**Kick-off: four-column linear delta handling robot**

Our assembly-line customers lift heavy parts by hand or with slow hoists. They need a robot that picks up a part, moves it in X, Y and Z, turns it about the vertical and sets it down. We will build a four-column linear delta: four upright axes, joined by rods to one tool platform.

**Work**
- 100 kg on the tool, gripper included, on an ISO 9409-1-125-6-M10 flange.
- At least 600 x 600 mm of working area, with 40 degrees of turn each way.
- The tool face must reach the machine's base everywhere in that area. It must rise 200 mm above it everywhere, and 300 mm in the middle.
- 3 m/s² with full load; tool speed up to 3 m/s.
- The load stays up when power fails. A runaway axis must not break the machine.

**Place**
- No more than 1.65 m square and 2.4 m high over everything, and 600 kg.
- Dry factory hall with fine dust; floor up to 8 mm out of level under the machine.
- Work may enter from any side, and any side may be closed with 6 mm guard panels.
- Three-phase 400 V from a separate cabinet.

**Life**
- Two shifts; the drives should last 20,000 hours.
- The drive part that wears first must be changeable on site without taking the rods off.

**Business**
- 20 a year, built to order, at a middle price: cost counts, but downtime costs the customer more.
- We are a small machine builder. At this volume there is no money for moulds or casting patterns. Our mills take long bars, but nothing as wide as the machine itself.

The designer's answer:

**Four axes that share one load unevenly**

In the middle of the area each carriage carries about a quarter of everything that moves. In a corner, with the tool turned, the rods lean differently and one carriage takes far more. I size for 700 x 700 mm and 45 degrees, to have something in hand. My estimate is then 1,340 N at most to hold 100 kg, and 1,840 N at 3 m/s².

Every side must stay usable, so I can't brace the frame. I could build a frame and hang linear units in it, but that makes eight uprights where four will do. Instead each unit is a column: a 160 x 80 mm extrusion, 1,900 mm long, with a head block on top, bolted between two 15 mm plates. It is open toward the middle, with the rails and belt inside it. Eighty columns a year is 152 m of profile, enough to justify a die, and only the ends and rail seats need milling.

The plates are too wide for our mills, so they are laser cut and drilled in a jig. The base plate's four column seats are ground to one plane. It is steel, three times as stiff as aluminium where the unbraced columns bend it, and weighs about 245 kg. The top plate is 6061 with four windows, about 48 kg. In steel it would weigh 139 kg and take the machine past 600 kg. A round dowel and a diamond pin locate each column end, so small errors in hole distance don't force the joint.

For the drive I compare a screw and a belt. A 32 mm ball screw with 40 mm lead must turn at 4,500 rpm for 3 m/s, but with one end fixed and the other supported, its 28 mm core whirls near 3,700 rpm over a 1.2 m span. A toothed belt has no such limit. I take a G8M belt, 36 mm wide, on a pulley of 24 teeth: 192 mm a turn, 30.6 mm pitch radius.

A slim servomotor gives 7 Nm at stall. Straight on that pulley it pulls 7 / 0.0306 = 229 N, far too little. Through an 8:1 planetary gearbox at 96 % it holds 1,760 N, gives 1,460 N rated and 2,260 N peak. That covers 1,340 N at rest and 1,840 N in short bursts. At 8,000 rpm the carriage runs 3.2 m/s. The 8 Nm brake holds 8 x 8 / 0.0306 = 2,090 N. The belt works to 4,800 N, 2.1 times the peak.

The motors stand inward from the heads, under the top plate. On the carriages they would add about 9 kg to each with the gearboxes, and their cables would flex at every stroke. Here no cable moves. They run down chambers in each column's cover and under the base plate to one row of sockets.

Each carriage is one milled 6061 plate on four size 15 runner blocks, 240 mm apart in height. With both rods at 1.4 kN and leaning 53 degrees, an upper block sees about 1.8 kN, to be checked against the supplier's rating. Two bars reach round the cover to carry the joint.

**Rods that push as well as pull**

Common rod ends tilt about 15 degrees off their pin, and I need up to 22. So each joint is a cross shaft in two double-row ball bearings, with a fork at each end and a bearing eye in each fork. Every inner ring is clamped, so that it can't work loose on its pin or shaft.

The rod length between joints is 1,470 mm. A steel tube of 20 x 3 mm buckles at π² x 210,000 x 5,968 / 1,470² = 5.7 kN, only 1.2 times the worst case below, 4.8 kN. So I take 30 x 2 mm: π² x 210,000 x 17,329 / 1,470² = 16.6 kN, 3.5 times that load, for about 3 kg more in all. Its wall is too thin for a thread, so a plug is welded into each end, then faced and tapped. The eyes screw in with M16 x 1.5 at one end and M16 x 1 at the other, so one turn of the rod sets its length by 0.5 mm.

**A platform that turns by folding**

A rigid platform on four rod pairs can't turn, and wastes the fourth axis. A motor at the tool would turn the load, but would eat payload and need a flexing cable. I hinge the platform instead: two side bars, with a cross member under them on two pivots 200 mm apart. When opposite carriages rise, one bar shifts along the other and the tool turns. Bumpers meet at 47 degrees each way. A tie behind the cross member makes a parallelogram. Without it only the rods' twist resists one tilt; I estimate 0.06 degrees under 50 Nm without it and 0.005 with it, still to be tested.

The cross member ends 70 mm behind the tool's axis, and the flange's round face needs 80 mm, so a round lobe, 10 mm deep, stands out there. The tie is set 169 mm back to clear it; at 165 mm the two could touch. With the bumpers squeezed to half, at 56.4 degrees, the tie's end pivot is √(169² + 100² - 2 x 169 x 100 x sin 56.4°) = 102 mm from the tool's axis; less the tie's 21 mm and the lobe's 80 mm, that leaves 1 mm.

**When an axis runs away**

Off centre, one carriage can hit its stops with 220 kg behind it. At 3.2 m/s that is more than twice what two buffers with 50 mm stroke can take. Stiffer buffers would overload the belt, which stops the rotor, 21 of an empty axis's 38 kg: at 8 kN that is already 8,000 x 21 / 38 = 4,400 N, against 4,800 N. So speed must go first: the amplifier's safety module watches a braking curve, cuts the torque and drops the brakes. I estimate 1.8 m/s at most on contact: ½ x 220 x 1.8² = 356 J, against 400 J for the pair at 8 kN. That puts 4.8 kN on a rod.

Two round dowels lead the blow from each stop block into its column. Each takes half of the 8 kN: 4,000 / (6 x 7) = 95 MPa on the column's aluminium. A diamond pin would take its half on a land 1 mm wide, at over 500 MPa, and its hole could bed in. But two round dowels forgive no error in hole distance. So the second hole is reamed through block and column together, from the front, and its dowel is glued in.

The lower stops must let the tool reach the corners, so in the middle only the control and brakes keep it off the base plate. The safety module therefore watches a second braking curve, for the tool's height, taken from all four encoders, with room for the 40 ms in which the brakes shut. That may need a dearer module.

**Building it and changing a belt**

Small blocks are milled from 6061, and shafts and pins turned from 42CrMo4. Bearings, rails, belt, buffers, gearboxes, motors, feet and panel holders are bought. Carriages go onto their rails first, then columns onto the base plate, then heads, feet and belts. The belt is wound in by the gearbox's hub before the motor goes on, because the motor's brake is shut without current. Top plate, covers, cables, joints and platform follow, and the rods are pinned last.

The belt wears first. With the joints at 1,650 mm and the platform set down on a block, the long lid peels off a 61 x 600 mm window in the cover. The clamp comes out there, and the old belt draws in the new one. Rods, cover and cables stay.

**Against the memo**

- Payload and 3 m/s²: met for force by calculation, 1,840 N against 2,260 N peak; to be tested. The motors' heat isn't shown: the rms load over a working cycle must be worked out against the rated 1,460 N.
- Area and turn: met, 700 x 700 mm and 45 degrees against 600 x 600 mm and 40 degrees.
- Height: met. The tool face reaches the base plate everywhere in the 600 mm square: the furthest joint must sink to 1,243 mm for it, and can sink to 1,150 mm. It rises about 230 mm in a corner, against 200 mm, and at least 340 mm in the middle, against 300 mm, turned or not. A tall load still has to be handled near the middle.
- Speed: missed in part. Straight up and down the tool does 3.2 m/s. In a corner of the 600 mm square with the tool turned 40 degrees, a rod leans 48 degrees, and 3.2 m/s at the carriage gives 2.9 m/s on the level and 2.1 m/s along the rod's slope. At 3 m/s² no move across that square passes 1.6 m/s, so it costs no time there. The miss stays open all the same: does the buyer need the full 3 m/s everywhere? 3 m/s along that slope takes 3 / cos 48° = 4.5 m/s at the carriage. The motor already turns at its 8,000 rpm, so that needs a lower gear ratio, and with it a bigger motor and brake to hold the load. The model doesn't have these.
- Power failure: met by calculation, 2,090 N of brake against 1,340 N.
- Runaway: to be tested, and it depends on the safety module. By calculation the rods hold 3.5 times the load that the buffers put on them. The belt has under a tenth in hand, 4,400 of 4,800 N on estimated masses, so its supplier must confirm a peak load before release. Close over the base plate there is no room for the brakes to shut, so what a blow from there does to tool and plate must be tested. No machine may be released without both braking curves.
- Size: met, 1.48 m square over the panel holders and 2.18 m high with the feet fully out, against 1.65 m and 2.4 m.
- Mass: met by estimate. Counted piece by piece it comes to about 539 kg, against 600 kg, and lifting gear should be chosen for that.
- Floor: met; the feet level over 10 mm, against 8 mm.
- Sides and guards: met, with no braces, and holders for 6 mm panels on every column.
- Flange: screws, centring and pin met; the standard's round 160 mm face is missed in part. The lobe completes it at the back, but the recesses round the two pivot pins' heads cut up to 7 mm into its edge at the sides, about 2% of the face. A gripper for this flange still fits. A whole face needs pivots at least 214 mm apart, with the turn, bumpers and reach worked out again; the model doesn't have that, and the buyer must say whether any gripper needs it.
- Supply: met; the motors are 400 V types, fed from the separate cabinet through the row of sockets.
- Dust: wipers on the runner blocks and sealed bearings; to be tested.
- Life: to be tested. I estimate 30,000 hours for the pulley bearings at a mean 1 m/s; whether belt, gearbox and runner blocks last 20,000 hours needs their suppliers' word.
- Belt change: met, rods on; that axis is zeroed again.
- Shop limits: met; no moulds or castings of our own, and neither of the two big plates goes on a mill.
- Price: not costed; bought parts, plates, dies and shop hours must be priced before release.

The open frame is the main trade-off. I estimate that 100 kg at 3 m/s² shifts the tool about 2 mm, and that the frame sways near 4 Hz. The encoders don't see it. The controller's jerk filter is set to that frequency, and fine placing needs a gentle approach.

design.py (build123d, millimetres) builds the pieces and their assembly, and ends with product, the parts list, where each made piece names the folder of its shop programs. Its other words: bodies: what moves as one, the first standing still; joins: how the copies of a body hold; joints: a tree, each at 0 in the pose drawn; stops: copies that meet at the end of a range; loops: pins that close a linkage; couples: gears, screws, belts and cables; cables: drawn only; order: each copy with the way it comes from, and how far; show: about six seconds of the product at work; yearly: how many are made in a year; spec: the ratings, loads, sizes and flows of such a product; drives: what moves each axis; tools: tool points with their payload. Part 1 of 4:

FILE: design.py
"""Four-column linear delta robot: four belt axes, four rod pairs and an H platform that turns the tool."""
import math

from build123d import *

# ---------------------------------------------------------------- standard sizes
PITCH = {3: 0.5, 4: 0.7, 5: 0.8, 6: 1, 8: 1.25, 10: 1.5, 12: 1.75, 20: 2.5}  # ISO 261 coarse threads
CLEARANCE = {3: 3.4, 4: 4.5, 5: 5.5, 6: 6.6, 8: 9}  # ISO 273 medium
COUNTERBORE = {4: 7.5, 5: 9.5, 6: 11, 8: 14.5}
CAP_HEAD = {4: (7, 3), 5: (8.5, 4), 6: (10, 5), 8: (13, 6)}  # ISO 4762: head diameter, key
COUNTERSINK, SUNK_KEY = {3: 6.8, 6: 13.5, 8: 18}, {3: 2, 6: 4, 8: 5}  # for the head of ISO 10642
HEX_HEAD = {5: (8, 3.5)}  # ISO 4017: across flats, height
THIN_NUT = {16: (24, 8), 20: (30, 10)}  # ISO 4035: across flats, height
GLAND_NUT = {16: (19, 3), 25: (30, 3.5)}  # DIN 46320
B6006, B6201, B6302 = (30, 55, 13), (12, 32, 10), (15, 42, 13)  # bore, outside, width
B3004, B3202, B3206 = (20, 42, 16), (15, 35, 15.9), (30, 62, 23.8)  # double-row angular contact
RING = {32: (33.7, 1.2, 1.3), 35: (37, 1.5, 1.6), 42: (44.5, 1.75, 1.85)}  # DIN 472: groove, thickness, groove width
LEAD_IN = 0.5
EDGE_BREAK = 0.5  # ground on the pieces that are too long for the tumbler
SLIP, CLOSE = 0.05, 0.02  # play of a slip fit and of a close fit
PRESS, FIRM, TIGHT = 0.012, 0.025, 0.06  # interference of a bearing's seat, of one in aluminium that must hold when warm, and of a pressed pin
DOWEL_D, DOWEL_L, DOWEL_SEAT, DOWEL_ROOM, REAM_ROOM = 6, 16, 10, 1.5, 0.5  # ISO 2338
# Pieces that are pinned together have one round dowel and one diamond pin. The diamond's two lands stand across the line between the pins,
# so the holes' distance may be off by 0.1 (0.14 with the pins of 8), and the piece still can't turn. Only the stop blocks, which take blows, have two round dowels
DIAMOND_LAND, DIAMOND_PLAY, DIAMOND_FLANK = 1, 0.04, 30
FLOAT = 0.3  # end play of a bearing in its seat
SQUEEZE = 0.4  # a grommet is so much wider than its hole

# ---------------------------------------------------------------- frame
# The columns stand unbraced between two flat plates. 100 kg at 3 m/s2 shifts the tool about 2 mm; the frame sways at 4 Hz, and the controller's jerk filter is set to that.
FOOT_GAP, FOOT_H, PLATE_T, COLUMN_L, HEAD_H = 47, 100, 15, 1900, 95
BASE_Z = FOOT_GAP + FOOT_H
SEAT_CUT, SEAT_FROM_X, SEAT_SLOPE = 0.3, -42, 15  # the base plate's corners are ground to one plane for the columns, and run out in a slope
COLUMN_Z = BASE_Z + PLATE_T - SEAT_CUT
MIDDLE_Z = COLUMN_Z + COLUMN_L / 2
HEAD_Z = COLUMN_Z + COLUMN_L
TOP_Z = HEAD_Z + HEAD_H
COLUMN_R = 900  # from the robot's axis to the middle of a column
COLUMN_ANGLES = (45, 135, 225, 315)
PLATE_W, PLATE_DIAGONAL, PLATE_CORNER_R = 1460, 1900, 3
BASE_HOLE_D, TOP_HOLE_D = 60, 300
RIB_W, RIM_W, WINDOW_APEX_R, WINDOW_CORNER_R = 320, 80, 100, 50
MOTOR_SLOT_L, MOTOR_SLOT_W, MOTOR_SLOT_R = 385, 110, 15

# ---------------------------------------------------------------- linear unit: x points outward, y along its wide face
COLUMN_W, COLUMN_D, COLUMN_WALL, COLUMN_EDGE_R = 160, 80, 5, 1.5
INNER_X, OUTER_X = -COLUMN_D / 2, COLUMN_D / 2
RIDGE_X, TROUGH_X, TROUGH_W, TROUGH_R = 15.5, 28.5, 77, 3  # a ridge for each rail, and the belt's trough between them, 7 from each face slot
LEG_BOSS_X, LEG_BOSS_Y = -27, 67.5  # the legs end in bosses for screws
FACE_SLOT_Y, FACE_SLOT = 45, (8, 2, 11, 3.5)  # opening, lip, width, depth; for DIN 562 M6 nuts
EDGE_SLOT_X, EDGE_SLOT = 30, (6.4, 2.5, 11, 7)
MARK_X, MARK_W, MARK_DEPTH = -22, 3, 1
# Each end of a column is held at its four corners and located by a dowel and a diamond pin
PORTS, LEG_PORTS, COLUMN_DOWELS = ([(x, side * y) for side in (-1, 1)] for x, y in ((31, 64.5), (-33, 73), (27.5, 45.5)))
PORT_THREAD = 22
PLUG_X, PLUG_D, PLUG_PITCH, PLUG_HEAD_D, PLUG_HEAD_H = -5, 20, 1.5, 23, 1.5
RUN_GAP = 2.5  # the least room between the carriage and a face that stays as extruded

COVER_W, COVER_D, COVER_WALL, COVER_BACK_X, COVER_L = 114, 14, 2, -39, COLUMN_L - 1
COVER_FRONT_X, DUCT_D, DUCT_R = COVER_BACK_X - COVER_D, COVER_D - COVER_WALL, 0.8
DUCT_W, MIDDLE_W, COVER_PAD_W, COVER_PAD_T = 17, 71, 50, 6  # its three chambers, and the pad that takes screws
COVER_SCREW_Y, LID_HOLE_D = 20, 10  # the screws at the cover's ends show in the lids
DUCT_Y, COVER_PAD_X = (COVER_W - DUCT_W) / 2 - COVER_WALL, COVER_BACK_X - COVER_PAD_T
LID_T, LID_LEG_T, LID_LEG_L, LID_PLAY, CATCH_AT, BARB, CATCH_GROOVE = 2, 1, 9.5, 0.1, 7.5, 0.4, (2.5, 0.6)
# The belt is inspected and changed through a window behind the long lid, with rods, mount, cover and cables in place. With the joint 50 above the window,
# the lid is free and the anchor screws face the window; the clamp is then run down into it, and the old belt draws the new one in
WINDOW_Z, WINDOW_Y, WINDOW_R, LID_GAP = (1000, 1600), (-27, 34), 6, 0.5
# A rib keeps the upper switch's lead out of the window; the lead passes it at two notches
LEAD_RIB_Y, LEAD_NOTCH_Z, LEAD_NOTCH = -28.5, (260, 1890), (50, 10)

RAIL_W, RAIL_H, RAIL_L, RAIL_PITCH, RAIL_SEAT, RAIL_Z = 15, 15, 1240, 60, 10, 1380  # ISO 12090 size 15
RAIL_HOLES = [(i - 10) * RAIL_PITCH for i in range(21)]
FLOOR_X, RAIL_Y, RAIL_SLOT, RAIL_SEAT_W, RAIL_PLAY = 17, 54, (4.6, 2, 8.5, 4.5), 20, 0.5
# The master rail (-y) lies against the shoulder of its milled seat. The other has play, and is aligned by the carriage
RAIL_SEAT_Y = [side * (RAIL_Y + (RAIL_SEAT_W - RAIL_W) / 2 - play) for side, play in ((-1, 0), (1, RAIL_PLAY))]
RAIL_SEAT_Z = RAIL_Z - RAIL_L / 2 - MIDDLE_Z
NUT_BAR_W, NUT_BAR_T, NUT_BAR_L = 8, 4, 1460
RUNNER_W, RUNNER_H, RUNNER_L, RUNNER_BODY_L, RUNNER_GAP, RUNNER_THREAD, RUNNER_PORT_X = 34, 28, 61.4, 39.4, 4.3, 6, -20
RUNNER_HOLES = [(y, z) for y in (-13, 13) for z in (-13, 13)]

# The carriage's heights count from the upper joint
CARRIAGE_TOP, CARRIAGE_L, CARRIAGE_T, WING_T, WING_Y = 20, 350, 25, 8, 72
CARRIAGE_BOTTOM, CARRIAGE_MIDDLE = CARRIAGE_TOP - CARRIAGE_L, CARRIAGE_TOP - CARRIAGE_L / 2
CARRIAGE_BACK_X = FLOOR_X - RUNNER_H
CARRIAGE_FRONT_X = CARRIAGE_BACK_X - CARRIAGE_T
GUIDE_Z, RUNNER_Z, RUNNER_SCREW_X = -175, 120, -18  # the middle between two runner blocks, each from it, and where the heads bear
RUNNER_SCREWS = [(side * RAIL_Y + y, GUIDE_Z + z) for side in (-1, 1)
                 for y, z in [(0, 0)] + [(y, end * RUNNER_Z + z) for end in (1, -1) for y, z in RUNNER_HOLES]]  # the first holds the grease block
DATUM_Y, DATUM_W, DATUM_H = RUNNER_W / 2 - RAIL_Y, 2.5, 3  # the shoulder for the master rail's blocks
BELT_WAY_X, CLAMP_WAY_Y = -23, (5, 36.2)
STRIKE_X, STRIKE_Z = -30, -13  # a step in its back passes the upper buffers' bodies, and its floor meets them
BAR_Z, BAR_TOP_X, BAR_HEAD_H = (-80, 120), -65, 22
BAR_INNER_Y, NECK_Y = COVER_W / 2 + RUN_GAP, LEG_BOSS_Y - RUN_GAP
MAGNET, MAGNET_PLAY = (5, 10, 50), 0.2  # long enough to hold a switch open through the whole overrun
GREASE_BLOCK, NIPPLE_Z, NIPPLE_THREAD, NIPPLE_HOLE, COUPLER_NOTCH = (12, 16, 44), 10, 5, 8, (3, 40, 5.5)  # notch: depth, length, corner
PIPE_D, PIPE_WALL, PIPE_L, PIPE_THREAD, PIPE_X = 4, 1, 80, 5, FLOOR_X + RUNNER_PORT_X

TEETH, BELT_PITCH, BELT_W, BELT_BACK, PITCH_LINE = 24, 8, 36, 2.5, 0.8  # ISO 13050 G8M
PITCH_D = TEETH * BELT_PITCH / math.pi
PULLEY_D = round(PITCH_D - 2 * PITCH_LINE, 2)
GROOVE_R, GROOVE_DEPTH, GROOVE_LEAN, TOOTH_TIP_R, PULLEY_W = 2.7, 3.6, 11, 0.9, 41
FLANGE_D, FLANGE_T, FLANGE_BOSS_D, FLANGE_H, FLANGE_BORE = 66, 1.5, 36, 2.5, B6006[0] + 2 * SLIP
SEAT_X = PULLEY_W / 2 + FLANGE_H  # the drive pulley's bearings begin here
HUB_X, HUB_D = SEAT_X + B6006[2], B6006[0] + PRESS
RETURN_BORE, RETURN_SPIGOT_L, RETURN_FLANGE_BORE = B6302[1] - FIRM, 4, 36
RETURN_SEAT = PULLEY_W / 2 - RETURN_SPIGOT_L - B6302[2]
OUTPUT_D, OUTPUT_L, KEY_W, KEY_L, KEYWAY_TO = 20, 45, 6, 28, 12.8  # DIN 6885
AXIS_H, BELT_SPAN = 50, 1980  # the drive pulley above the column's end, and above the return pulley
DRIVE_Z = HEAD_Z + AXIS_H
RETURN_Z = DRIVE_Z - BELT_SPAN
AXLE_COLLAR_D, TENSION_X = 20, 27.5
BELT_BACK_Y = PULLEY_D / 2 + BELT_BACK
CLAMP_GROOVES, CLAMP_W, CLAMP_BACK_Y, CLAMP_PLATE_T, CLAMP_SQUEEZE, CLAMP_CHANNEL_W = 28, 52, 10.5, 6, 0.2, BELT_W + 0.5
CLAMP_L, CLAMP_FACE_Y = CLAMP_GROOVES * BELT_PITCH, PULLEY_D / 2
CLAMP_SCREWS = [(x, z) for x in (-21.5, 21.5) for z in range(-100, 101, 40)]
ANCHOR_Y, ANCHOR_Z, ANCHOR_THREAD = 18.5, (-80, -40, 40, 80), 17

END_H, END_W, END_T, END_SEAT, END_THREAD = 25, 80, 15, 18, 8.5
END_BACK_X = COVER_BACK_X + END_T
END_SCREWS = [(COVER_BACK_X + END_T / 2, y) for y in (-30, 30)]
BUFFER_D, BUFFER_PITCH, BUFFER_STUD, BUFFER_THREAD = 20, 1.5, 60, 63
BUFFER_FLATS, BUFFER_SLEEVE, BUFFER_STROKE, BUFFER_ROD_D, BUFFER_BUTTON = 22, 60, 50, 8, (12, 6)
HEAD_BUFFERS, STOP_BUFFERS = ([(-15, side * y) for side in (-1, 1)] for y in (61.5, 52))
SWITCH, SWITCH_SCREW_Z, SWITCH_RANGE = (6, 15, 32), (-10, 10), 15  # its range counts from the middle of its face
SWITCH_SLOT, SWITCH_NUT = (3.4, 1.5, 6, 3), (2.4, 5.5, 30)  # each switch slides in a T-slot of the cover, and is set to its trip point
SWITCH_REACH = math.sqrt(SWITCH_RANGE ** 2 - (CARRIAGE_FRONT_X - COVER_PAD_X) ** 2)  # it opens so far ahead of the magnet's end

# The controller's limits for an upper joint. A switch trips just beyond each, and the buffers meet at the overrun
# Off centre one carriage meets its buffers alone, and with its rotor, the platform and 100 kg it then counts as 220 kg at most.
# So speed is shed before the buffers: the amplifier's safety module holds each carriage to a braking curve of 10 m/s2 that ends with 0.5 m/s at the limit,
# and beyond that curve takes the torque off all four motors in 10 ms and has their brakes shut in 40 ms. A runaway then meets the buffers with 1.8 m/s at most:
# 360 J for two buffers that take 400 J at 8 kN. That force puts 4.8 kN at most on a rod, which buckles at 16.6 kN.
TRIP, OVERRUN = 4, 10
BUFFER_REACH = OVERRUN + BUFFER_STROKE + BUFFER_SLEEVE
JOINT_LOWEST = 1150  # the tool in the far corner of its 700 square, just over the base plate
JOINT_HIGHEST = HEAD_Z - BUFFER_REACH - STRIKE_Z
SWITCH_Z = [z + CARRIAGE_MIDDLE + end * (MAGNET[2] / 2 + SWITCH_REACH + TRIP) for z, end in ((JOINT_LOWEST, -1), (JOINT_HIGHEST, 1))]
STOP_Z = JOINT_LOWEST + CARRIAGE_BOTTOM - BUFFER_REACH
STOP_L, STOP_WAY_W, STOP_SCREW_X, STOP_COVER_Z, STOP_REAM_D = 155, 72, -7, -40, 7
STOP_HOLES = [STOP_Z - RAIL_Z - drop for drop in (83, 143)]  # in the nut bars, below the buffers
STOP_SCREWS = [(y, RAIL_Z + z - STOP_Z) for y in (-RAIL_Y, RAIL_Y) for z in STOP_HOLES]
STOP_DOWELS = [(y, RAIL_Z + sum(STOP_HOLES) / 2 - STOP_Z) for y in (-44.5, 44.5)]

HEAD_BORE_D, RELIEF_D, RELIEF_DEPTH = 68, 46, 1.5  # the bore leaves half a tooth's height over the belt, which so cannot jump
BELT_WINDOW, PULLEY_WINDOW, BELT_WINDOW_R = (45, 80), (48, 80), 7.5  # in the head, and in the base plate
HEAD_SCREW_SEAT, HEAD_THREAD = 84, 17
TOP_SCREWS = [(x, side * y) for x, y in ((-22, 42), (10, 50)) for side in (-1, 1)]
TOP_DOWELS, TOP_DOWEL_D = [(12, -68), (12, 68)], 8
ADAPTER_W, ADAPTER_H, ADAPTER_T, ADAPTER_R, ADAPTER_PLAY = 108, 76, 10, 8, 0.5
ADAPTER_SCREWS, ADAPTER_THREAD = [(y, z) for y in (-46, 46) for z in (-18, 18)], 12
GEAR_W, GEAR_L, GEAR_CORNER, GEAR_PILOT_D, GEAR_PILOT_H, GEAR_CIRCLE = 76, 85, 4, 50, 3, 85
MOTOR_W, MOTOR_BODY_W, MOTOR_L, MOTOR_FLANGE_T, MOTOR_BODY_L, MOTOR_END_R = 80, 78, 305, 12, 225, 30
MOTOR_PILOT_D, MOTOR_PILOT_H, MOTOR_CIRCLE, MOTOR_SHAFT_D, MOTOR_SHAFT_L = 70, 2.5, 90, 14, 30
MOTOR_X, MOTOR_NOTCH, ROTOR_SHAFT_D = INNER_X - GEAR_L, 26.5, 17
STATOR, BRAKE, ENCODER = (68, 40, -190, -20), (64, 17.5, -240, -205), (50, 10.1, -290, -255)  # outside, bore, from, to
SOCKET_D, SOCKET_Y, SOCKET_DROP, SOCKET_AT, SOCKET_END, SOCKET_THREAD, MOTOR_PLUG_L = 26, 15, 69, 240, 262, 10, 26

FOOT_W, FOOT_D, FOOT_POCKET, FOOT_POCKET_R, FOOT_POCKET_H = 120, 64, (46, 84), 9.5, 60
# The axle can rise 8 to slacken the belt, and sink 9 to take it up; its way then ends, with the flanges 2.5 over the pocket's floor.
# The slot runs on below it, narrower, and shows the tension screw.
AXLE_SLOT_W, AXLE_SLOT_L, SIGHT_SLOT_W, SIGHT_SLOT_L = B6302[0] + 0.2, 32, 12, 56
FOOT_SCREWS, FOOT_SCREW_SEAT = [(x, y) for x in (-17, 17) for y in (-50, 50)], 10
DISC_D, DISC_RIM, DISC_H, DISC_TOP_D, STEM_D, STEM_TOP = 100, 5, 21, 36, 20, 68
STEM_THREAD = 29  # blind; the foot levels 4 in and 6 out, and its stem stays below the pocket

HOLDER_FIRST, HOLDER_PITCH, HOLDER_FOOT, HOLDER_NECK, HOLDER_RISE = 200, 508, (74, 32), (44, 26), 22
HOLDER_Z = [COLUMN_Z + HOLDER_FIRST + i * HOLDER_PITCH for i in range(4)]
HOLDER_ROOT, HOLDER_ARM_L, HOLDER_ARM_H, HOLDER_ARM_T, HOLDER_JAW_L, HOLDER_GAP = (7, 10), 70, 40, 22, 44, 8
HOLDER_STUDS = [(52, 0, 12), (35, 10, 8), (35, -10, 8)]  # along the arm, height, thread
HOLDER_SCREW_Z, HOLDER_SEAT = (-28, 28), 5.2
SLOT_NUT = (10.5, 6, 72)

# ---------------------------------------------------------------- joints and rods
JOINT_R, ROD_L, ROD_SPAN, ROD_D, ROD_WALL, ROD_PLUG_L = 785, 1470, 186, 30, 2, 29
MOUNT_H = COLUMN_R + BAR_TOP_X - JOINT_R  # from a mount's foot to its cross shaft
MOUNT_L, MOUNT_W, MOUNT_FOOT_T, BARREL_D, BARREL_L = 160, 60, 20, 54, 54
MOUNT_SCREW_Y, MOUNT_SCREW_X, MOUNT_SEAT, MOUNT_THREAD = 70, 20, 13.5, 13
MOUNT_SCREWS = [(x, y) for x in (-MOUNT_SCREW_X, MOUNT_SCREW_X) for y in (-MOUNT_SCREW_Y, MOUNT_SCREW_Y)]
# On a carriage the foot is wider, so that its screws pass the forks: the mount comes off its dowels with the rods pinned, and frees the cover
UPPER_MOUNT_W, UPPER_MOUNT_SCREW_X = 80, 32
UPPER_MOUNT_SCREWS = [(x, y) for x in (-UPPER_MOUNT_SCREW_X, UPPER_MOUNT_SCREW_X) for y in (-MOUNT_SCREW_Y, MOUNT_SCREW_Y)]
MOUNT_DOWELS = [(0, -MOUNT_SCREW_Y), (0, MOUNT_SCREW_Y)]
COLLAR_D, COLLAR_Y, JOURNAL_D, MOUNT_BORE = 25, BARREL_L / 2 - B3004[2], B3004[0] - CLOSE, B3004[1] - FIRM
SQUARE, SQUARE_R, SQUARE_FROM, SHAFT_END, SHAFT_THREAD = 14, 1.5, 32.5, 52.5, 16
FORK_D, FORK_SLOT, FORK_THROAT, FORK_BOSS_D, FORK_BOSS_H = 52, 24, 30, 26, 2
FORK_L = (ROD_SPAN - BARREL_L) / 2  # from the pin to the face that bears on the bearing
FORK_PILOT, FORK_SEAT, FORK_RECESS_D, FORK_MOUTH_Y = 6, 40, 22, 21.5
END_WASHER = (8.4, 21, 4)  # DIN 7349
PIN_HEAD_D, PIN_TOP, PIN_END, PIN_THREAD, PIN_SEAT, PIN_SCREW_Z, SPOT_FACE_D = 20, 24, -16.5, 15, -17, -24, 20.5
PIN_KEY, PIN_KEY_DEPTH = 8, 6  # a hexagon key holds the pin while its screw is driven
PIN_D, EYE_BORE = B3202[0] - CLOSE, B3202[1] - PRESS
EYE_D, EYE_T, EYE_NECK_W, EYE_NECK_X, EYE_BLEND_R, EYE_LIP_D = 52, 22, 20, 29, 8, 30
EYE_SEAT_Z, SPACER_D, SPACER_BODY_D = -8, 21.2, 19.5
SPACER_COLLAR_H, SPACER_ROOM, SPACER_PLAY = 1.2, 1.5, 0.5  # a spacer's collar lies captive between the bearing and a lip
EYE_RING_Z = EYE_SEAT_Z + B3202[2]
SHANK_D, SHANK_FROM, SHANK_END, TUBE_X, TUBE_THREAD = 16, 32, 66, 43, 28
SHANK_PITCH, SETTING_PITCH = 1.5, 1  # one turn of a rod changes its length by the difference
TUBE_L = ROD_L - 2 * TUBE_X

# ---------------------------------------------------------------- platform
PIVOT_X, PAD_X, PAD_Y = 100, 35, 118  # a pivot from the tool's axis; a mount from its pivot
SIDE_T, SIDE_CORNER_R, SIDE_INSIDE_R = 28, 2, 12
PIVOT_LIP, PIVOT_LIP_D = 7, 56  # the payload hangs on this shoulder; the bearing stands proud of the bar and centres its cap
CROSS_L, CROSS_W, CROSS_T, CROSS_R, CROSS_GAP = 270, 160, 18, 5, 2
CROSS_Y = -10  # its rear edge leaves room for the tie
TOOL_FACE_D, TOOL_PILOT_D, TOOL_CIRCLE, TOOL_DOWEL_D = 160, 80, 125, 10  # ISO 9409-1-125-6-M10
PIVOT_HEAD_D, PIVOT_HEAD_H, PIVOT_HOLE_D, PIVOT_SPACER_D = 42, 5, 32, 39
PIVOT_RECESS_D, PIVOT_RECESS_R = 54, 3  # the pivot's tilt bends the cross member both ways here, so the corner is round and clear of the pin's head
PIVOT_SPACER_H, PIVOT_SEAT_L = CROSS_GAP + PIVOT_LIP, CROSS_T - PIVOT_HEAD_H - LEAD_IN
PIVOT_GRIP = CROSS_T - PIVOT_HEAD_H + PIVOT_SPACER_H + B3206[2]
LOCK_NUT_D, LOCK_NUT_FACE_D, LOCK_NUT_H, LOCK_NUT_PITCH = 45, 38, 11, 1.5  # DIN 981 size 6
PIVOT_END = PIVOT_GRIP + LOCK_NUT_H + 1
CAP_D, CAP_H, CAP_ROOM_H, CAP_CIRCLE, CAP_SEAT, CAP_THREAD, CAP_RECESS = 85, 18, 15.5, 72, 12.5, 13, 2.5
TIE_Y, TIE_W, TIE_T, TIE_LIP, TIE_LIP_D, TIE_BORE = 169, 42, 16, 2.5, 27, B6201[1] - FIRM  # it clears the cross member to 56 degrees
TIE_RING_Z, TIE_SPACER_H, TIE_SPACER_D = TIE_T - TIE_LIP - B6201[2], CROSS_GAP + TIE_LIP, 16
TIE_HEAD_D, TIE_HEAD_H, TIE_SEAT, TIE_THREAD = 18, 4.5, 6, 19
TIE_PIN_D, TIE_PIN_L = B6201[0] - CLOSE, B6201[2] + TIE_SPACER_H + TIE_SEAT - LEAD_IN
# The side bars' bumpers meet at 47 degrees each way, and are squeezed to half before metal meets
BUMPER, BUMPER_Y, BUMPER_SCREW_Y, BUMPER_SEAT, BUMPER_THREAD = (25, 60, 25), (-78, 78), (-18, 18), 5, 13

# ---------------------------------------------------------------- cable ways
POWER_D, ENCODER_D, LEAD_D, EARTH_D, GROMMET_H, GROMMET_LIP = 11, 8, 3, 4.5, 12, 2
CABLE_X, CABLE_PITCH, CABLE_Z, CABLE_BEND = COVER_FRONT_X + DUCT_D / 2, 46, BASE_Z - 30, 34
LEAD_Y, LEAD_PASS_Y, LEAD_BEND = 2, -32, 10
POWER_SIDE = 1  # the power cable lies on this side of the switch leads, the encoder cable on the other
CABLE_WAY_D, CABLE_WAY_X = 28, -50  # three round holes at each column pass the plugs, and leave the plate whole between them
CLIP_X, CLIP_Y, CLIP_WALL, CLIP_TAB = -270, 62, 2, 15
BLIND_THREAD = 8  # in the undersides of both plates
COMB_L, COMB_H, COMB_T, COMB_SLOT_W, COMB_SEAT, COMB_X, COMB_Y = 120, 45, 15, 12, 24, -280, 250
ANGLE_L, ANGLE_W, ANGLE_T, ANGLE_Y, ANGLE_SCREW_Y = 640, 50, 5, 690, 30
LANE_X = [3 * CABLE_PITCH * n for n in (1.5, -1.5, -0.5, 0.5)]  # where each column's cables reach the connector rail
ANGLE_SCREW_X = [3 * CABLE_PITCH * n for n in (-1, 0, 1)]
LANE_TURN_Y, SOCKET_TAIL, SOCKET_PLAY, SOCKET_NOSE, BIG_SOCKET, SMALL_SOCKET = 340, 30, 0.5, 5, 25, 16
EARTH_X, EARTH_Y, LUG_T, LUG_L, LUG_RISE = LANE_X[0] + 2 * CABLE_PITCH, 550, 1.5, 22, EARTH_D / 2 + 1
BOND_X, BOND_DIP, BOND_BEND = -150, 17, 14  # the earth wires that bond the covers and the top plate to the base plate
COVER_BOND, COVER_LUG_Z = (COVER_PAD_X - LUG_RISE, 10), 80
TOP_BOND, TOP_LUG_Y = (-44, -52), -70

# ---------------------------------------------------------------- drives and pose
# With 100 kg anywhere in 700 x 700 and 45 degrees each way, a carriage holds 1340 N at most, and between -400 and 1840 N at 3 m/s2.
# The motor holds 1760 N at rest, gives its rated 1460 N to 1.2 m/s, and its peak of 2260 N and full speed for seconds. The brake holds 2090 N.
# The belt works to 4800 N at full speed on the pulley's twelve teeth, 2.1 times the drive's peak; the fourteen of each end bear 5600 N in the clamp.
# At the buffers the belt stops the rotor, which counts as 21 kg: 4400 N at most (the empty robot, 38 kg an axis, under the buffers' whole 8 kN), or 135 Nm at the gearbox.
# Each strand is tensioned to 1200 N; the pulleys' bearings then last 30000 h at a mean 1 m/s.
MOTOR_NM, MOTOR_PEAK_NM, MOTOR_RPM, GEAR_RATIO, GEAR_EFFICIENCY = 5.8, 9, 8000, 8, 0.96
POSE = (-118, -146, 342, -24)  # the middle of the four lower joints, and the tool's turn


# ================================================================ features
def at(points, outward):
    """Places for holes in a face that looks outward."""
    return Locations(*[Plane(origin=point, z_dir=outward).location for point in points])


def tapped(size, depth, fine=None):
    pitch = fine or PITCH[size]
    Hole(size / 2, depth)
    Hole(round(size - pitch, 1) / 2, depth + 2 * pitch)


def counterbored(size, seat, through):
    Hole(COUNTERBORE[size] / 2, seat)
    Hole(CLEARANCE[size] / 2, through)


def countersunk(size, through):
    Hole(CLEARANCE[size] / 2, through)
    Cone(0, COUNTERSINK[size] / 2, COUNTERSINK[size] / 2, align=HANGING, mode=Mode.SUBTRACT)


def bored(d, depth):
    """A seat with its lead-in."""
    Hole(d / 2, depth)
    Cone(d / 2, d / 2 + LEAD_IN, LEAD_IN, align=HANGING, mode=Mode.SUBTRACT)


def reamed(d, depth):
    bored(d, depth + REAM_ROOM)
    Hole(d / 2 - 0.1, depth + DOWEL_ROOM)


def round_bar(d, z0, z1, mode=Mode.ADD):
    with Locations((0, 0, (z0 + z1) / 2)):
        Cylinder(d / 2, abs(z1 - z0), mode=mode)


def block(x, y, z, mode=Mode.ADD):
    with Locations((sum(x) / 2, sum(y) / 2, sum(z) / 2)):
        Box(*(abs(b - a) for a, b in (x, y, z)), mode=mode)


def lead_ins(part, *rims):
    """Chamfers the round edges about the z axis that are given as (diameter, z)."""
    rounds = part.edges().filter_by(GeomType.CIRCLE)
    chamfer([e for e in rounds for d, z in rims if abs(2 * e.radius - d) < 0.01 and (e.arc_center - (0, 0, z)).length < 0.01], LEAD_IN)


def both(size):
    return -size / 2, size / 2


def circle_of(d, count, start=45):
    return [(d / 2 * math.cos(a), d / 2 * math.sin(a)) for a in (math.radians(start + 360 * i / count) for i in range(count))]


def xy(place):
    return place.position.X, place.position.Y


def rounded(corners):
    """A face from (x, y, radius) corners."""
    with BuildSketch() as sketch:
        Polygon(*[corner[:2] for corner in corners], align=None)
        for x, y, radius in corners:
            if radius:
                fillet(sketch.vertices().sort_by_distance((x, y))[0], radius)
    face = sketch.face()
    return face if face.normal_at().Z > 0 else -face


def t_slot(opening, lip, width, depth):
    """A T-slot that opens toward +x at the origin. The die's radius of 0.2 in its corners is left off"""
    with BuildSketch() as slot:
        Rectangle(2 * lip, opening)
        with Locations((-lip - depth / 2, 0)):
            Rectangle(depth, width)
    return slot.sketch


UP, DOWN, OUT, IN, LEFT, RIGHT = (0, 0, 1), (0, 0, -1), (1, 0, 0), (-1, 0, 0), (0, 1, 0), (0, -1, 0)
HANGING = (Align.CENTER, Align.CENTER, Align.MAX)
UNITS = [Rot(0, 0, angle) * Pos(COLUMN_R, 0, 0) for angle in COLUMN_ANGLES]
COMBS = [unit * Pos(COMB_X, 0, 0) for unit in UNITS] + [Pos(x, COMB_Y, 0) * Rot(0, 0, 90) for x in LANE_X[2:]]
COMB_SCREW_Y = both(CABLE_PITCH)
CLIP_SCREWS = [(CLIP_X, side * (CLIP_Y + CLIP_TAB)) for side in (1, -1)]
COVER_BOND_FOOT, TOP_BOND_FOOT = (BOND_X, COVER_BOND[1]), xy(UNITS[0] * Pos(BOND_X, TOP_LUG_Y))
DOWEL_HOLE_L = DOWEL_L - DOWEL_SEAT + DOWEL_ROOM  # in a plate


def at_columns(points):
    return [xy(unit * Pos(x, y)) for unit in UNITS for x, y in points]


# ================================================================ frame
def plate_corners():
    edge, cut = PLATE_W / 2, PLATE_DIAGONAL / math.sqrt(2) - PLATE_W / 2
    return [(*xy(Rot(0, 0, 90 * k) * Pos(x, y)), PLATE_CORNER_R) for k in range(4) for x, y in ((edge, cut), (cut, edge))]


def window_corners():
    apex, rim = RIB_W / math.sqrt(2), PLATE_W / 2 - RIM_W
    return [(apex, 0, WINDOW_APEX_R), (rim, apex - rim, WINDOW_CORNER_R), (rim, rim - apex, WINDOW_CORNER_R)]


def base_blind_holes():
    combs = [xy(comb * Pos(0, y)) for comb in COMBS for y in COMB_SCREW_Y]
    return combs + [(x, ANGLE_Y - ANGLE_SCREW_Y) for x in ANGLE_SCREW_X] + [(EARTH_X, EARTH_Y), TOP_BOND_FOOT] + at_columns([COVER_BOND_FOOT])


def base_blank():
    outline = rounded(plate_corners())
    with BuildSketch() as blank:
        add(outline)
        Circle(BASE_HOLE_D / 2, mode=Mode.SUBTRACT)
        with Locations(*UNITS):  # ways for the belt and the cables
            RectangleRounded(*PULLEY_WINDOW, BELT_WINDOW_R, mode=Mode.SUBTRACT)
            with Locations(*[(CABLE_WAY_X, n * CABLE_PITCH) for n in (-1, 0, 1)]):
                Circle(CABLE_WAY_D / 2, mode=Mode.SUBTRACT)
    return blank.face()


def make_base_plate():
    floor, run_out = PLATE_T - SEAT_CUT, SEAT_CUT / math.tan(math.radians(SEAT_SLOPE))
    blank, seat = base_blank(), rounded([(SEAT_FROM_X - run_out, PLATE_T, 0), (SEAT_FROM_X, floor, 0), (COLUMN_D, floor, 0), (COLUMN_D, PLATE_T, 0)])
    with BuildPart() as plate:
        extrude(blank, amount=PLATE_T, dir=UP)
        chamfer(plate.faces().filter_by(Plane.XY).edges(), EDGE_BREAK)
        for unit in UNITS:
            extrude(unit * (Plane.XZ * seat), amount=1.5 * COLUMN_W, both=True, mode=Mode.SUBTRACT)
        with at([(x, y, floor) for x, y in at_columns(COLUMN_DOWELS)], UP):
            bored(DOWEL_D, DOWEL_HOLE_L)
        for ports, size in ((PORTS, 8), (LEG_PORTS, 6)):
            with at(at_columns(ports), DOWN):
                countersunk(size, PLATE_T)
        with at(at_columns(FOOT_SCREWS), DOWN):
            Hole(8 / 2, PLATE_T)
        with at(at_columns(END_SCREWS), DOWN):
            Hole(5 / 2, PLATE_T)
        with at(base_blind_holes(), DOWN):
            tapped(5, BLIND_THREAD)
    return plate.part


def top_blank():
    outline, window = rounded(plate_corners()), rounded(window_corners())
    with BuildSketch() as blank:
        add(outline)
        Circle(TOP_HOLE_D / 2, mode=Mode.SUBTRACT)
        with PolarLocations(0, 4):
            add(window, mode=Mode.SUBTRACT)
        with Locations(*[unit * Pos(INNER_X - MOTOR_SLOT_L / 2, 0) for unit in UNITS]):
            RectangleRounded(MOTOR_SLOT_L, MOTOR_SLOT_W, MOTOR_SLOT_R, mode=Mode.SUBTRACT)
    return blank.face()


def make_top_plate():
    blank = top_blank()
    with BuildPart() as plate:
        extrude(blank, amount=PLATE_T, dir=UP)
        chamfer(plate.faces().filter_by(Plane.XY).edges(), EDGE_BREAK)
        with at([(x, y, PLATE_T) for x, y in at_columns(TOP_SCREWS)], UP):
            countersunk(8, PLATE_T)
        with at(at_columns(TOP_DOWELS), DOWN):
            bored(TOP_DOWEL_D, DOWEL_HOLE_L)
        with at(at_columns(CLIP_SCREWS) + [TOP_BOND_FOOT], DOWN):
            tapped(5, BLIND_THREAD)
    return plate.part


def column_section():
    face_slot, edge_slot, rail_slot = t_slot(*FACE_SLOT), t_slot(*EDGE_SLOT), t_slot(*RAIL_SLOT)
    wall = COLUMN_W / 2 - COLUMN_WALL
    half = [(INNER_X - 1, LEG_BOSS_Y, 0), (LEG_BOSS_X, LEG_BOSS_Y, 1), (LEG_BOSS_X, wall, 1), (RIDGE_X, wall, 1), (RIDGE_X, TROUGH_W / 2, 1), (TROUGH_X, TROUGH_W / 2, TROUGH_R)]
    channel = rounded(half + [(x, -y, r) for x, y, r in half[::-1]])
    with BuildSketch() as section:
        RectangleRounded(COLUMN_D, COLUMN_W, COLUMN_EDGE_R)
        add(channel, mode=Mode.SUBTRACT)
        for side in (1, -1):
            add(Pos(OUTER_X, side * FACE_SLOT_Y) * face_slot, mode=Mode.SUBTRACT)
            add(Pos(EDGE_SLOT_X, side * COLUMN_W / 2) * Rot(0, 0, side * 90) * edge_slot, mode=Mode.SUBTRACT)
            add(Pos(FLOOR_X, side * RAIL_Y) * Rot(0, 0, 180) * rail_slot, mode=Mode.SUBTRACT)
            with Locations((MARK_X, side * COLUMN_W / 2)):
                Rectangle(MARK_W, 2 * MARK_DEPTH, mode=Mode.SUBTRACT)
    return section.face()


STOP_DOWEL_SEATS = [(RIDGE_X, y, STOP_Z + z - MIDDLE_Z) for y, z in STOP_DOWELS]


def make_column():
    section = column_section()
    with BuildPart() as column:
        extrude(section, amount=COLUMN_L / 2, both=True)
        with BuildSketch(Plane.YZ.offset(RIDGE_X)):
            with Locations(*[(y, COLUMN_L / 2) for y in RAIL_SEAT_Y]):
                SlotCenterToCenter(COLUMN_L - 2 * RAIL_SEAT_Z, RAIL_SEAT_W, rotation=90)
        extrude(amount=FLOOR_X - RIDGE_X, mode=Mode.SUBTRACT)
        for end in (1, -1):
            for ports, size in ((PORTS, 8), (LEG_PORTS, 6)):
                with at([(x, y, end * COLUMN_L / 2) for x, y in ports], (0, 0, end)):
                    tapped(size, PORT_THREAD)
            with at([(x, y, end * COLUMN_L / 2) for x, y in COLUMN_DOWELS], (0, 0, end)):
                bored(DOWEL_D, DOWEL_SEAT + DOWEL_ROOM)
        with at(STOP_DOWEL_SEATS, IN):
            bored(DOWEL_D, DOWEL_L / 2 + DOWEL_ROOM)
        with at([(PLUG_X, COLUMN_W / 2, 0)], LEFT):
            Hole(PLUG_D / 2, COLUMN_W)
    return column.part


def cover_section():
    """A tray with three open chambers: for the power cable, the switches and the encoder cable."""
    switch_slot = t_slot(*SWITCH_SLOT)
    with BuildSketch() as section:
        with Locations((COVER_BACK_X - COVER_D / 2, 0)):
            RectangleRounded(COVER_D, COVER_W, DUCT_R)
        for y, width in ((-DUCT_Y, DUCT_W), (0, MIDDLE_W), (DUCT_Y, DUCT_W)):
            with Locations((COVER_FRONT_X, y)):
                RectangleRounded(2 * DUCT_D, width, DUCT_R, mode=Mode.SUBTRACT)
        with Locations((COVER_FRONT_X + CATCH_AT + CATCH_GROOVE[0] / 2, 0)):
            Rectangle(CATCH_GROOVE[0], MIDDLE_W + 2 * CATCH_GROOVE[1], mode=Mode.SUBTRACT)
        with Locations((COVER_BACK_X - COVER_PAD_T / 2, 0)):
            Rectangle(COVER_PAD_T, COVER_PAD_W)
        with Locations((COVER_BACK_X - COVER_D / 2, LEAD_RIB_Y)):
            Rectangle(COVER_D, COVER_WALL)
        add(Pos(COVER_PAD_X, 0) * Rot(0, 0, 180) * switch_slot, mode=Mode.SUBTRACT)
    return section.face()


COVER_SCREWS = [(y, z) for z in (*both(COLUMN_L - END_H), STOP_Z + STOP_COVER_Z - MIDDLE_Z) for y in both(2 * COVER_SCREW_Y)]
SWITCH_SCREWS = [(0, z + dz - MIDDLE_Z) for z in SWITCH_Z for dz in SWITCH_SCREW_Z]
COVER_LUG = (COVER_BOND[1], COVER_LUG_Z - COLUMN_L / 2)
WINDOW_AT, WINDOW_SIZE = (sum(WINDOW_Y) / 2, sum(WINDOW_Z) / 2 - MIDDLE_Z), [b - a for a, b in (WINDOW_Y, WINDOW_Z)]
LEAD_NOTCHES = [(LEAD_RIB_Y, z - MIDDLE_Z) for z in LEAD_NOTCH_Z]
LID_Z, TOP_LID_Z = (-COVER_L / 2, WINDOW_Z[1] - MIDDLE_Z), (WINDOW_Z[1] - MIDDLE_Z + LID_GAP, COVER_L / 2)
LID_HOLES, TOP_LID_HOLES = COVER_SCREWS[:2], COVER_SCREWS[2:4]


def make_column_cover():
    section = cover_section()
    with BuildPart() as cover:
        extrude(section, amount=COVER_L / 2, both=True)
        with BuildSketch(Plane.YZ.offset(COVER_PAD_X)):
            with Locations(WINDOW_AT):
                RectangleRounded(*WINDOW_SIZE, WINDOW_R)
        extrude(amount=COVER_PAD_T, mode=Mode.SUBTRACT)
        with BuildSketch(Plane.YZ.offset(COVER_PAD_X)):
            with Locations(*LEAD_NOTCHES):
                SlotCenterToCenter(*LEAD_NOTCH, rotation=90)
        extrude(amount=COVER_FRONT_X - COVER_PAD_X, mode=Mode.SUBTRACT)
        for holes, d in ((COVER_SCREWS, CLEARANCE[5]), ([COVER_LUG], 5)):
            with at([(COVER_PAD_X, y, z) for y, z in holes], IN):
                Hole(d / 2, COVER_PAD_T)
    return cover.part


def lid_section():
    """Its two legs snap into the grooves of the cover's middle chamber; the barbs slope both ways, so that it peels off by hand."""
    x, wall = COVER_FRONT_X, MIDDLE_W / 2
    outer, inner = wall - LID_PLAY, wall - LID_PLAY - LID_LEG_T
    half = [(x - LID_T, COVER_W / 2, 1), (x, COVER_W / 2, 0), (x, outer, 0), (x + CATCH_AT - LID_PLAY, outer, 0), (x + CATCH_AT + BARB, wall + BARB, 0),
            (x + LID_LEG_L, outer - 2 * LID_PLAY, 0), (x + LID_LEG_L, inner, 0), (x, inner, 0)]
    return rounded(half + [(x, -y, r) for x, y, r in half[::-1]])


def snap_lid(z, holes):
    section = lid_section()
    with BuildPart() as lid:
        with BuildSketch(Plane.XY.offset(z[0])):
            add(section)
        extrude(amount=z[1] - z[0])
        with at([(COVER_FRONT_X - LID_T, *hole) for hole in holes], IN):
            Hole(LID_HOLE_D / 2, LID_T)
    return lid.part


def make_cover_lid():
    return snap_lid(LID_Z, LID_HOLES)


def make_top_lid():
    # It stays on, behind the mount, while the long lid is off
    return snap_lid(TOP_LID_Z, TOP_LID_HOLES)


NUT_BAR_Z = (RAIL_L / 2 - NUT_BAR_L, RAIL_L / 2)


def make_nut_bar():
    with BuildPart() as bar:
        block(both(NUT_BAR_T), both(NUT_BAR_W), NUT_BAR_Z)
        with at([(-NUT_BAR_T / 2, 0, z) for z in RAIL_HOLES + STOP_HOLES], IN):
            Hole(4 / 2, NUT_BAR_T)
    return bar.part


def make_head_block():
    """The origin lies on the drive pulley's axis."""
    top, pocket_x = HEAD_H - AXIS_H, INNER_X + ADAPTER_T
    with BuildPart() as head:
        with BuildSketch(Plane.XY.offset(-AXIS_H)):
            RectangleRounded(COLUMN_D, COLUMN_W, COLUMN_EDGE_R)
        extrude(amount=HEAD_H)
        with BuildSketch(Plane.YZ.offset(INNER_X)):
            RectangleRounded(ADAPTER_W + ADAPTER_PLAY, ADAPTER_H + ADAPTER_PLAY, ADAPTER_R)
        extrude(amount=ADAPTER_T, mode=Mode.SUBTRACT)
        with at([(pocket_x, 0, 0)], IN):
            bored(HEAD_BORE_D, SEAT_X - pocket_x)
        with at([(SEAT_X, 0, 0)], IN):
            bored(B6006[1], B6006[2])
            Hole(RELIEF_D / 2, B6006[2] + RELIEF_DEPTH)
        with BuildSketch(Plane.XY.offset(-AXIS_H)):
            RectangleRounded(*BELT_WINDOW, BELT_WINDOW_R)
        extrude(amount=AXIS_H, mode=Mode.SUBTRACT)
        with at([(pocket_x, y, z) for y, z in ADAPTER_SCREWS], IN):
            tapped(6, ADAPTER_THREAD)
        for ports, size in ((PORTS, 8), (LEG_PORTS, 6)):
            with at([(x, y, top) for x, y in ports], UP):
                counterbored(size, HEAD_H - HEAD_SCREW_SEAT, HEAD_H)
        with at([(x, y, top) for x, y in TOP_SCREWS], UP):
            tapped(8, HEAD_THREAD)
        with at([(x, y, top) for x, y in TOP_DOWELS], UP):
            reamed(TOP_DOWEL_D, DOWEL_SEAT)
        with at([(x, y, -AXIS_H) for x, y in COLUMN_DOWELS], DOWN):
            reamed(DOWEL_D, DOWEL_L - DOWEL_SEAT)
        with at([(x, y, -AXIS_H) for x, y in END_SCREWS], DOWN):
            tapped(5, END_THREAD)
        with at([(x, y, -AXIS_H) for x, y in HEAD_BUFFERS], DOWN):
            tapped(BUFFER_D, BUFFER_THREAD, BUFFER_PITCH)
    return head.part


ADAPTER_L = -SEAT_X - INNER_X


def make_motor_adapter():
    # It carries the gearbox on z = 0 and the drive pulley's inner bearing in its spigot
    with BuildPart() as adapter:
        with BuildSketch():
            RectangleRounded(ADAPTER_H, ADAPTER_W, ADAPTER_R)
        extrude(amount=ADAPTER_T)
        round_bar(HEAD_BORE_D - SLIP, ADAPTER_T, ADAPTER_L)
        lead_ins(adapter, (HEAD_BORE_D - SLIP, ADAPTER_L))
        with at([(0, 0, ADAPTER_L)], UP):
            bored(B6006[1], B6006[2] + FLOAT)
        with at([(0, 0, 0)], DOWN):
            bored(GEAR_PILOT_D, ADAPTER_L)
        with at([(x, y, ADAPTER_T) for x, y in circle_of(GEAR_CIRCLE, 4)], UP):
            countersunk(6, ADAPTER_T)
        with at([(z, y, 0) for y, z in ADAPTER_SCREWS], DOWN):
            countersunk(6, ADAPTER_T)
    return adapter.part


def make_foot_block():
    """It hangs under the base plate (z = 0) and houses the return pulley."""
    with BuildPart() as foot:
        with BuildSketch():
            RectangleRounded(FOOT_D, FOOT_W, COLUMN_EDGE_R)
        extrude(amount=-FOOT_H)
        with BuildSketch():
            RectangleRounded(*FOOT_POCKET, FOOT_POCKET_R)
        extrude(amount=-FOOT_POCKET_H, mode=Mode.SUBTRACT)
        with BuildSketch(Plane.YZ):
            SlotOverall(2 * AXLE_SLOT_L, AXLE_SLOT_W, rotation=90)
            SlotOverall(2 * SIGHT_SLOT_L, SIGHT_SLOT_W, rotation=90)
        extrude(amount=FOOT_D, both=True, mode=Mode.SUBTRACT)
        with at([(x, y, -FOOT_H) for x, y in FOOT_SCREWS], DOWN):
            counterbored(8, FOOT_SCREW_SEAT, FOOT_H)
        with at([(x, 0, -FOOT_H) for x in (-TENSION_X, TENSION_X)], DOWN):
            Hole(CLEARANCE[5] / 2, FOOT_H)
        with at([(0, 0, -FOOT_H)], DOWN):
            tapped(STEM_D, STEM_THREAD)
    return foot.part

def make_end_block():
    # It carries an end of the cover
    with BuildPart() as end:
        block((COVER_BACK_X, END_BACK_X), both(END_W), (0, END_H))
        with at([(x, y, END_H) for x, y in END_SCREWS], UP):
            counterbored(5, END_H - END_SEAT, END_H)
        with at([(COVER_BACK_X, y, END_H / 2) for y in both(2 * COVER_SCREW_Y)], IN):
            Hole(5 / 2, END_T)
    return end.part


def make_stop_block():
    # It carries the lower buffers and the middle of the cover; two round dowels lead a blow into the column
    with BuildPart() as stop:
        block((COVER_BACK_X, RIDGE_X), both(2 * NECK_Y), (-STOP_L, 0))
        block((BELT_WAY_X, RIDGE_X), both(STOP_WAY_W), (-STOP_L, 0), Mode.SUBTRACT)
        with at([(COVER_BACK_X, y, z) for y, z in STOP_SCREWS], IN):
            counterbored(4, STOP_SCREW_X - COVER_BACK_X, RIDGE_X - COVER_BACK_X)
        with at([(RIDGE_X, y, z) for y, z in STOP_DOWELS], OUT):
            reamed(DOWEL_D, DOWEL_L / 2)
        with at([(COVER_BACK_X, *STOP_DOWELS[1])], IN):  # from here the second hole is reamed through block and column together, and its dowel goes in
            Hole(STOP_REAM_D / 2, RIDGE_X - DOWEL_L / 2 - COVER_BACK_X)
        with at([(COVER_BACK_X, y, STOP_COVER_Z) for y in both(2 * COVER_SCREW_Y)], IN):
            Hole(5 / 2, BELT_WAY_X - COVER_BACK_X)
        with at(STOP_BUFFERS, UP):
            tapped(BUFFER_D, BUFFER_THREAD, BUFFER_PITCH)
    return stop.part


# ================================================================ carriage and belt drive
def make_carriage_plate():
    """The plate runs behind the cover; its two bars stand out beside the cover and carry the bearing mount."""
    length, (notch_depth, notch_l, notch_r) = (CARRIAGE_BOTTOM, CARRIAGE_TOP), COUPLER_NOTCH
    with BuildPart() as plate:
        block((CARRIAGE_FRONT_X, CARRIAGE_BACK_X), both(2 * NECK_Y), length)
        block((CARRIAGE_BACK_X - WING_T, CARRIAGE_BACK_X), both(2 * WING_Y), length)
        block((CARRIAGE_BACK_X, CARRIAGE_BACK_X + DATUM_H), (DATUM_Y, DATUM_Y + DATUM_W), length)
        for side in (1, -1):
            block((BAR_TOP_X, CARRIAGE_FRONT_X), (side * BAR_INNER_Y, side * NECK_Y), (BAR_Z[0], CARRIAGE_TOP))
            block((BAR_TOP_X, BAR_TOP_X + BAR_HEAD_H), (side * BAR_INNER_Y, side * COLUMN_W / 2), BAR_Z)
        block((BELT_WAY_X, 0), (DATUM_Y + DATUM_W, CLAMP_WAY_Y[1]), length, Mode.SUBTRACT)
        block((-CLAMP_W / 2, 0), CLAMP_WAY_Y, length, Mode.SUBTRACT)
        block((STRIKE_X, 0), both(COLUMN_W), (STRIKE_Z, CARRIAGE_TOP), Mode.SUBTRACT)
        with BuildSketch(Plane.YZ.offset(CARRIAGE_BACK_X)):  # room for a grease gun's coupler
            with Locations(*[(side * (RAIL_Y + GREASE_BLOCK[1] / 2 + notch_l / 2), GUIDE_Z) for side in (1, -1)]):
                RectangleRounded(notch_l, notch_l, notch_r)
        extrude(amount=-notch_depth, mode=Mode.SUBTRACT)
        with BuildSketch(Plane.YZ.offset(CARRIAGE_FRONT_X)):
            with Locations((0, CARRIAGE_MIDDLE)):
                SlotCenterToCenter(MAGNET[2], MAGNET[1] + MAGNET_PLAY, rotation=90)
        extrude(amount=MAGNET[0], mode=Mode.SUBTRACT)
        with at([(BAR_TOP_X, y, z) for y, z in RUNNER_SCREWS], IN):
            counterbored(4, RUNNER_SCREW_X - BAR_TOP_X, CARRIAGE_BACK_X - BAR_TOP_X)
        with at([(CARRIAGE_FRONT_X, ANCHOR_Y, CARRIAGE_MIDDLE + z) for z in ANCHOR_Z], IN):
            countersunk(6, CARRIAGE_T)
        with at([(BAR_TOP_X, y, z) for z, y in UPPER_MOUNT_SCREWS], IN):
            tapped(6, MOUNT_THREAD)
        with at([(BAR_TOP_X, y, z) for z, y in MOUNT_DOWELS], IN):
            reamed(DOWEL_D, DOWEL_L / 2)
    return plate.part


PIPE_HOLE_L = GREASE_BLOCK[2] / 2 - NIPPLE_Z


def make_grease_block():
    # Its two nipples face +y and pass the plug in the column's side; each feeds one runner block through a pipe
    thickness, width, length = GREASE_BLOCK
    with BuildPart() as body:
        block((CARRIAGE_BACK_X, CARRIAGE_BACK_X + thickness), both(width), both(length))
        with at([(PLUG_X, width / 2, z) for z in both(2 * NIPPLE_Z)], LEFT):
            tapped(6, NIPPLE_HOLE)
        for end in (1, -1):
            with at([(PIPE_X, 0, end * length / 2)], (0, 0, end)):
                Hole((PIPE_D + SLIP) / 2, PIPE_HOLE_L)
            with at([(PIPE_X, 0, end * NIPPLE_Z)], (0, 0, end)):  # the drill's point breaks into the nipple's hole
                Cone(0, (PIPE_D + SLIP) / 2, 0.3 * PIPE_D, align=HANGING, mode=Mode.SUBTRACT)
        with at([(CARRIAGE_BACK_X, 0, 0)], IN):
            tapped(4, BLIND_THREAD)
    return body.part


def make_grease_pipe():
    return washer(PIPE_D - 2 * PIPE_WALL, PIPE_D, PIPE_L)


CLAMP_GROOVE_Z = [(i - (CLAMP_GROOVES - 1) / 2) * BELT_PITCH for i in range(CLAMP_GROOVES)]


def make_belt_clamp():
    # Fourteen teeth of each belt end lie in its grooves
    with BuildPart() as clamp:
        block(both(CLAMP_W), (CLAMP_BACK_Y, CLAMP_FACE_Y), both(CLAMP_L))
        with BuildSketch(Plane.YZ):
            with Locations(*[(CLAMP_FACE_Y, z) for z in CLAMP_GROOVE_Z]):
                SlotOverall(2 * GROOVE_DEPTH, 2 * GROOVE_R)
        extrude(amount=CLAMP_W, both=True, mode=Mode.SUBTRACT)
        with at([(x, CLAMP_BACK_Y, z) for x, z in CLAMP_SCREWS], RIGHT):
            Hole(CLEARANCE[5] / 2, CLAMP_FACE_Y)
        with at([(-CLAMP_W / 2, ANCHOR_Y, z) for z in ANCHOR_Z], IN):
            tapped(6, ANCHOR_THREAD)
    return clamp.part


def make_clamp_plate():
    # Twelve screws draw it onto the clamp: its channel squeezes the belt's back and holds both edges
    with BuildPart() as plate:
        block(both(CLAMP_W), (CLAMP_FACE_Y, CLAMP_FACE_Y + CLAMP_PLATE_T), both(CLAMP_L))
        block(both(CLAMP_CHANNEL_W), (CLAMP_FACE_Y, BELT_BACK_Y - CLAMP_SQUEEZE), both(CLAMP_L), Mode.SUBTRACT)
        with at([(x, CLAMP_FACE_Y, z) for x, z in CLAMP_SCREWS], RIGHT):
            Hole(5 / 2, CLAMP_PLATE_T)
    return plate.part


def pulley_groove():
    """A round root between two leaning flanks; it opens toward +x."""
    root, lean = PULLEY_D / 2 - GROOVE_DEPTH, math.radians(GROOVE_LEAN)
    x, y = root + GROOVE_R * (1 - math.sin(lean)), GROOVE_R * math.cos(lean)
    far_x, far_y = x + GROOVE_DEPTH, y + GROOVE_DEPTH * math.tan(lean)
    with BuildSketch() as groove:
        with BuildLine():
            ThreePointArc((x, y), (root, 0), (x, -y))
            Polyline((x, -y), (far_x, -far_y), (far_x, far_y), (x, y))
        make_face()
    return groove.face()


def pulley_section():
    """The toothed bar from which both pulleys are turned."""
    groove = pulley_groove()
    with BuildSketch() as section:
        Circle(PULLEY_D / 2)
        with PolarLocations(0, TEETH):
            add(groove, mode=Mode.SUBTRACT)
        fillet([v for v in section.vertices() if abs(math.hypot(v.X, v.Y) - PULLEY_D / 2) < 0.01], TOOTH_TIP_R)
    return section.face()


def make_drive_pulley():
    section = pulley_section()
    with BuildPart() as pulley:
        extrude(section, amount=PULLEY_W / 2, both=True)
        round_bar(HUB_D, -HUB_X, HUB_X)
        round_bar(OUTPUT_D, -HUB_X, HUB_X, Mode.SUBTRACT)
        lead_ins(pulley, *[(d, z) for d in (HUB_D, OUTPUT_D) for z in (-HUB_X, HUB_X)])
        block((0, KEYWAY_TO), both(KEY_W), (-HUB_X, HUB_X), Mode.SUBTRACT)
    return pulley.part


def make_pulley_flange():
    # It guides the belt, and is squeezed between pulley and bearing
    with BuildPart() as flange:
        round_bar(FLANGE_D, 0, FLANGE_T)
        round_bar(FLANGE_BOSS_D, 0, FLANGE_H)
        round_bar(FLANGE_BORE, 0, FLANGE_H, Mode.SUBTRACT)
        lead_ins(flange, (FLANGE_D, 0), (FLANGE_BORE, 0))
    return flange.part


def make_return_pulley():
    section, (groove_d, _, groove_w) = pulley_section(), RING[B6302[1]]
    with BuildPart() as pulley:
        extrude(section, amount=PULLEY_W / 2, both=True)
        round_bar(RETURN_BORE, *both(PULLEY_W), Mode.SUBTRACT)
        lead_ins(pulley, *[(RETURN_BORE, z) for z in both(PULLEY_W)])
        for side in (1, -1):
            round_bar(groove_d, side * RETURN_SEAT, side * (RETURN_SEAT - groove_w), Mode.SUBTRACT)
    return pulley.part


def make_return_flange():
    # It guides the belt; its spigot is pressed into the pulley, onto the bearing's outer ring
    with BuildPart() as flange:
        round_bar(FLANGE_D, 0, FLANGE_T)
        round_bar(RETURN_BORE + TIGHT, -RETURN_SPIGOT_L, 0)
        round_bar(RETURN_FLANGE_BORE, -RETURN_SPIGOT_L, FLANGE_T, Mode.SUBTRACT)
        lead_ins(flange, (FLANGE_D, 0), (RETURN_BORE + TIGHT, -RETURN_SPIGOT_L))
    return flange.part


def make_pulley_axle():
    # Two screws, which a spanner reaches from the side, draw it down its slots to tension the belt; both ends show there, to be set level
    with BuildPart() as axle:
        round_bar(B6302[0], *both(FOOT_D))
        round_bar(AXLE_COLLAR_D, -RETURN_SEAT, RETURN_SEAT)
        lead_ins(axle, *[(B6302[0], z) for z in both(FOOT_D)])
        with at([(B6302[0] / 2, 0, z) for z in (-TENSION_X, TENSION_X)], OUT):
            Hole(5 / 2, B6302[0])
    return axle.part
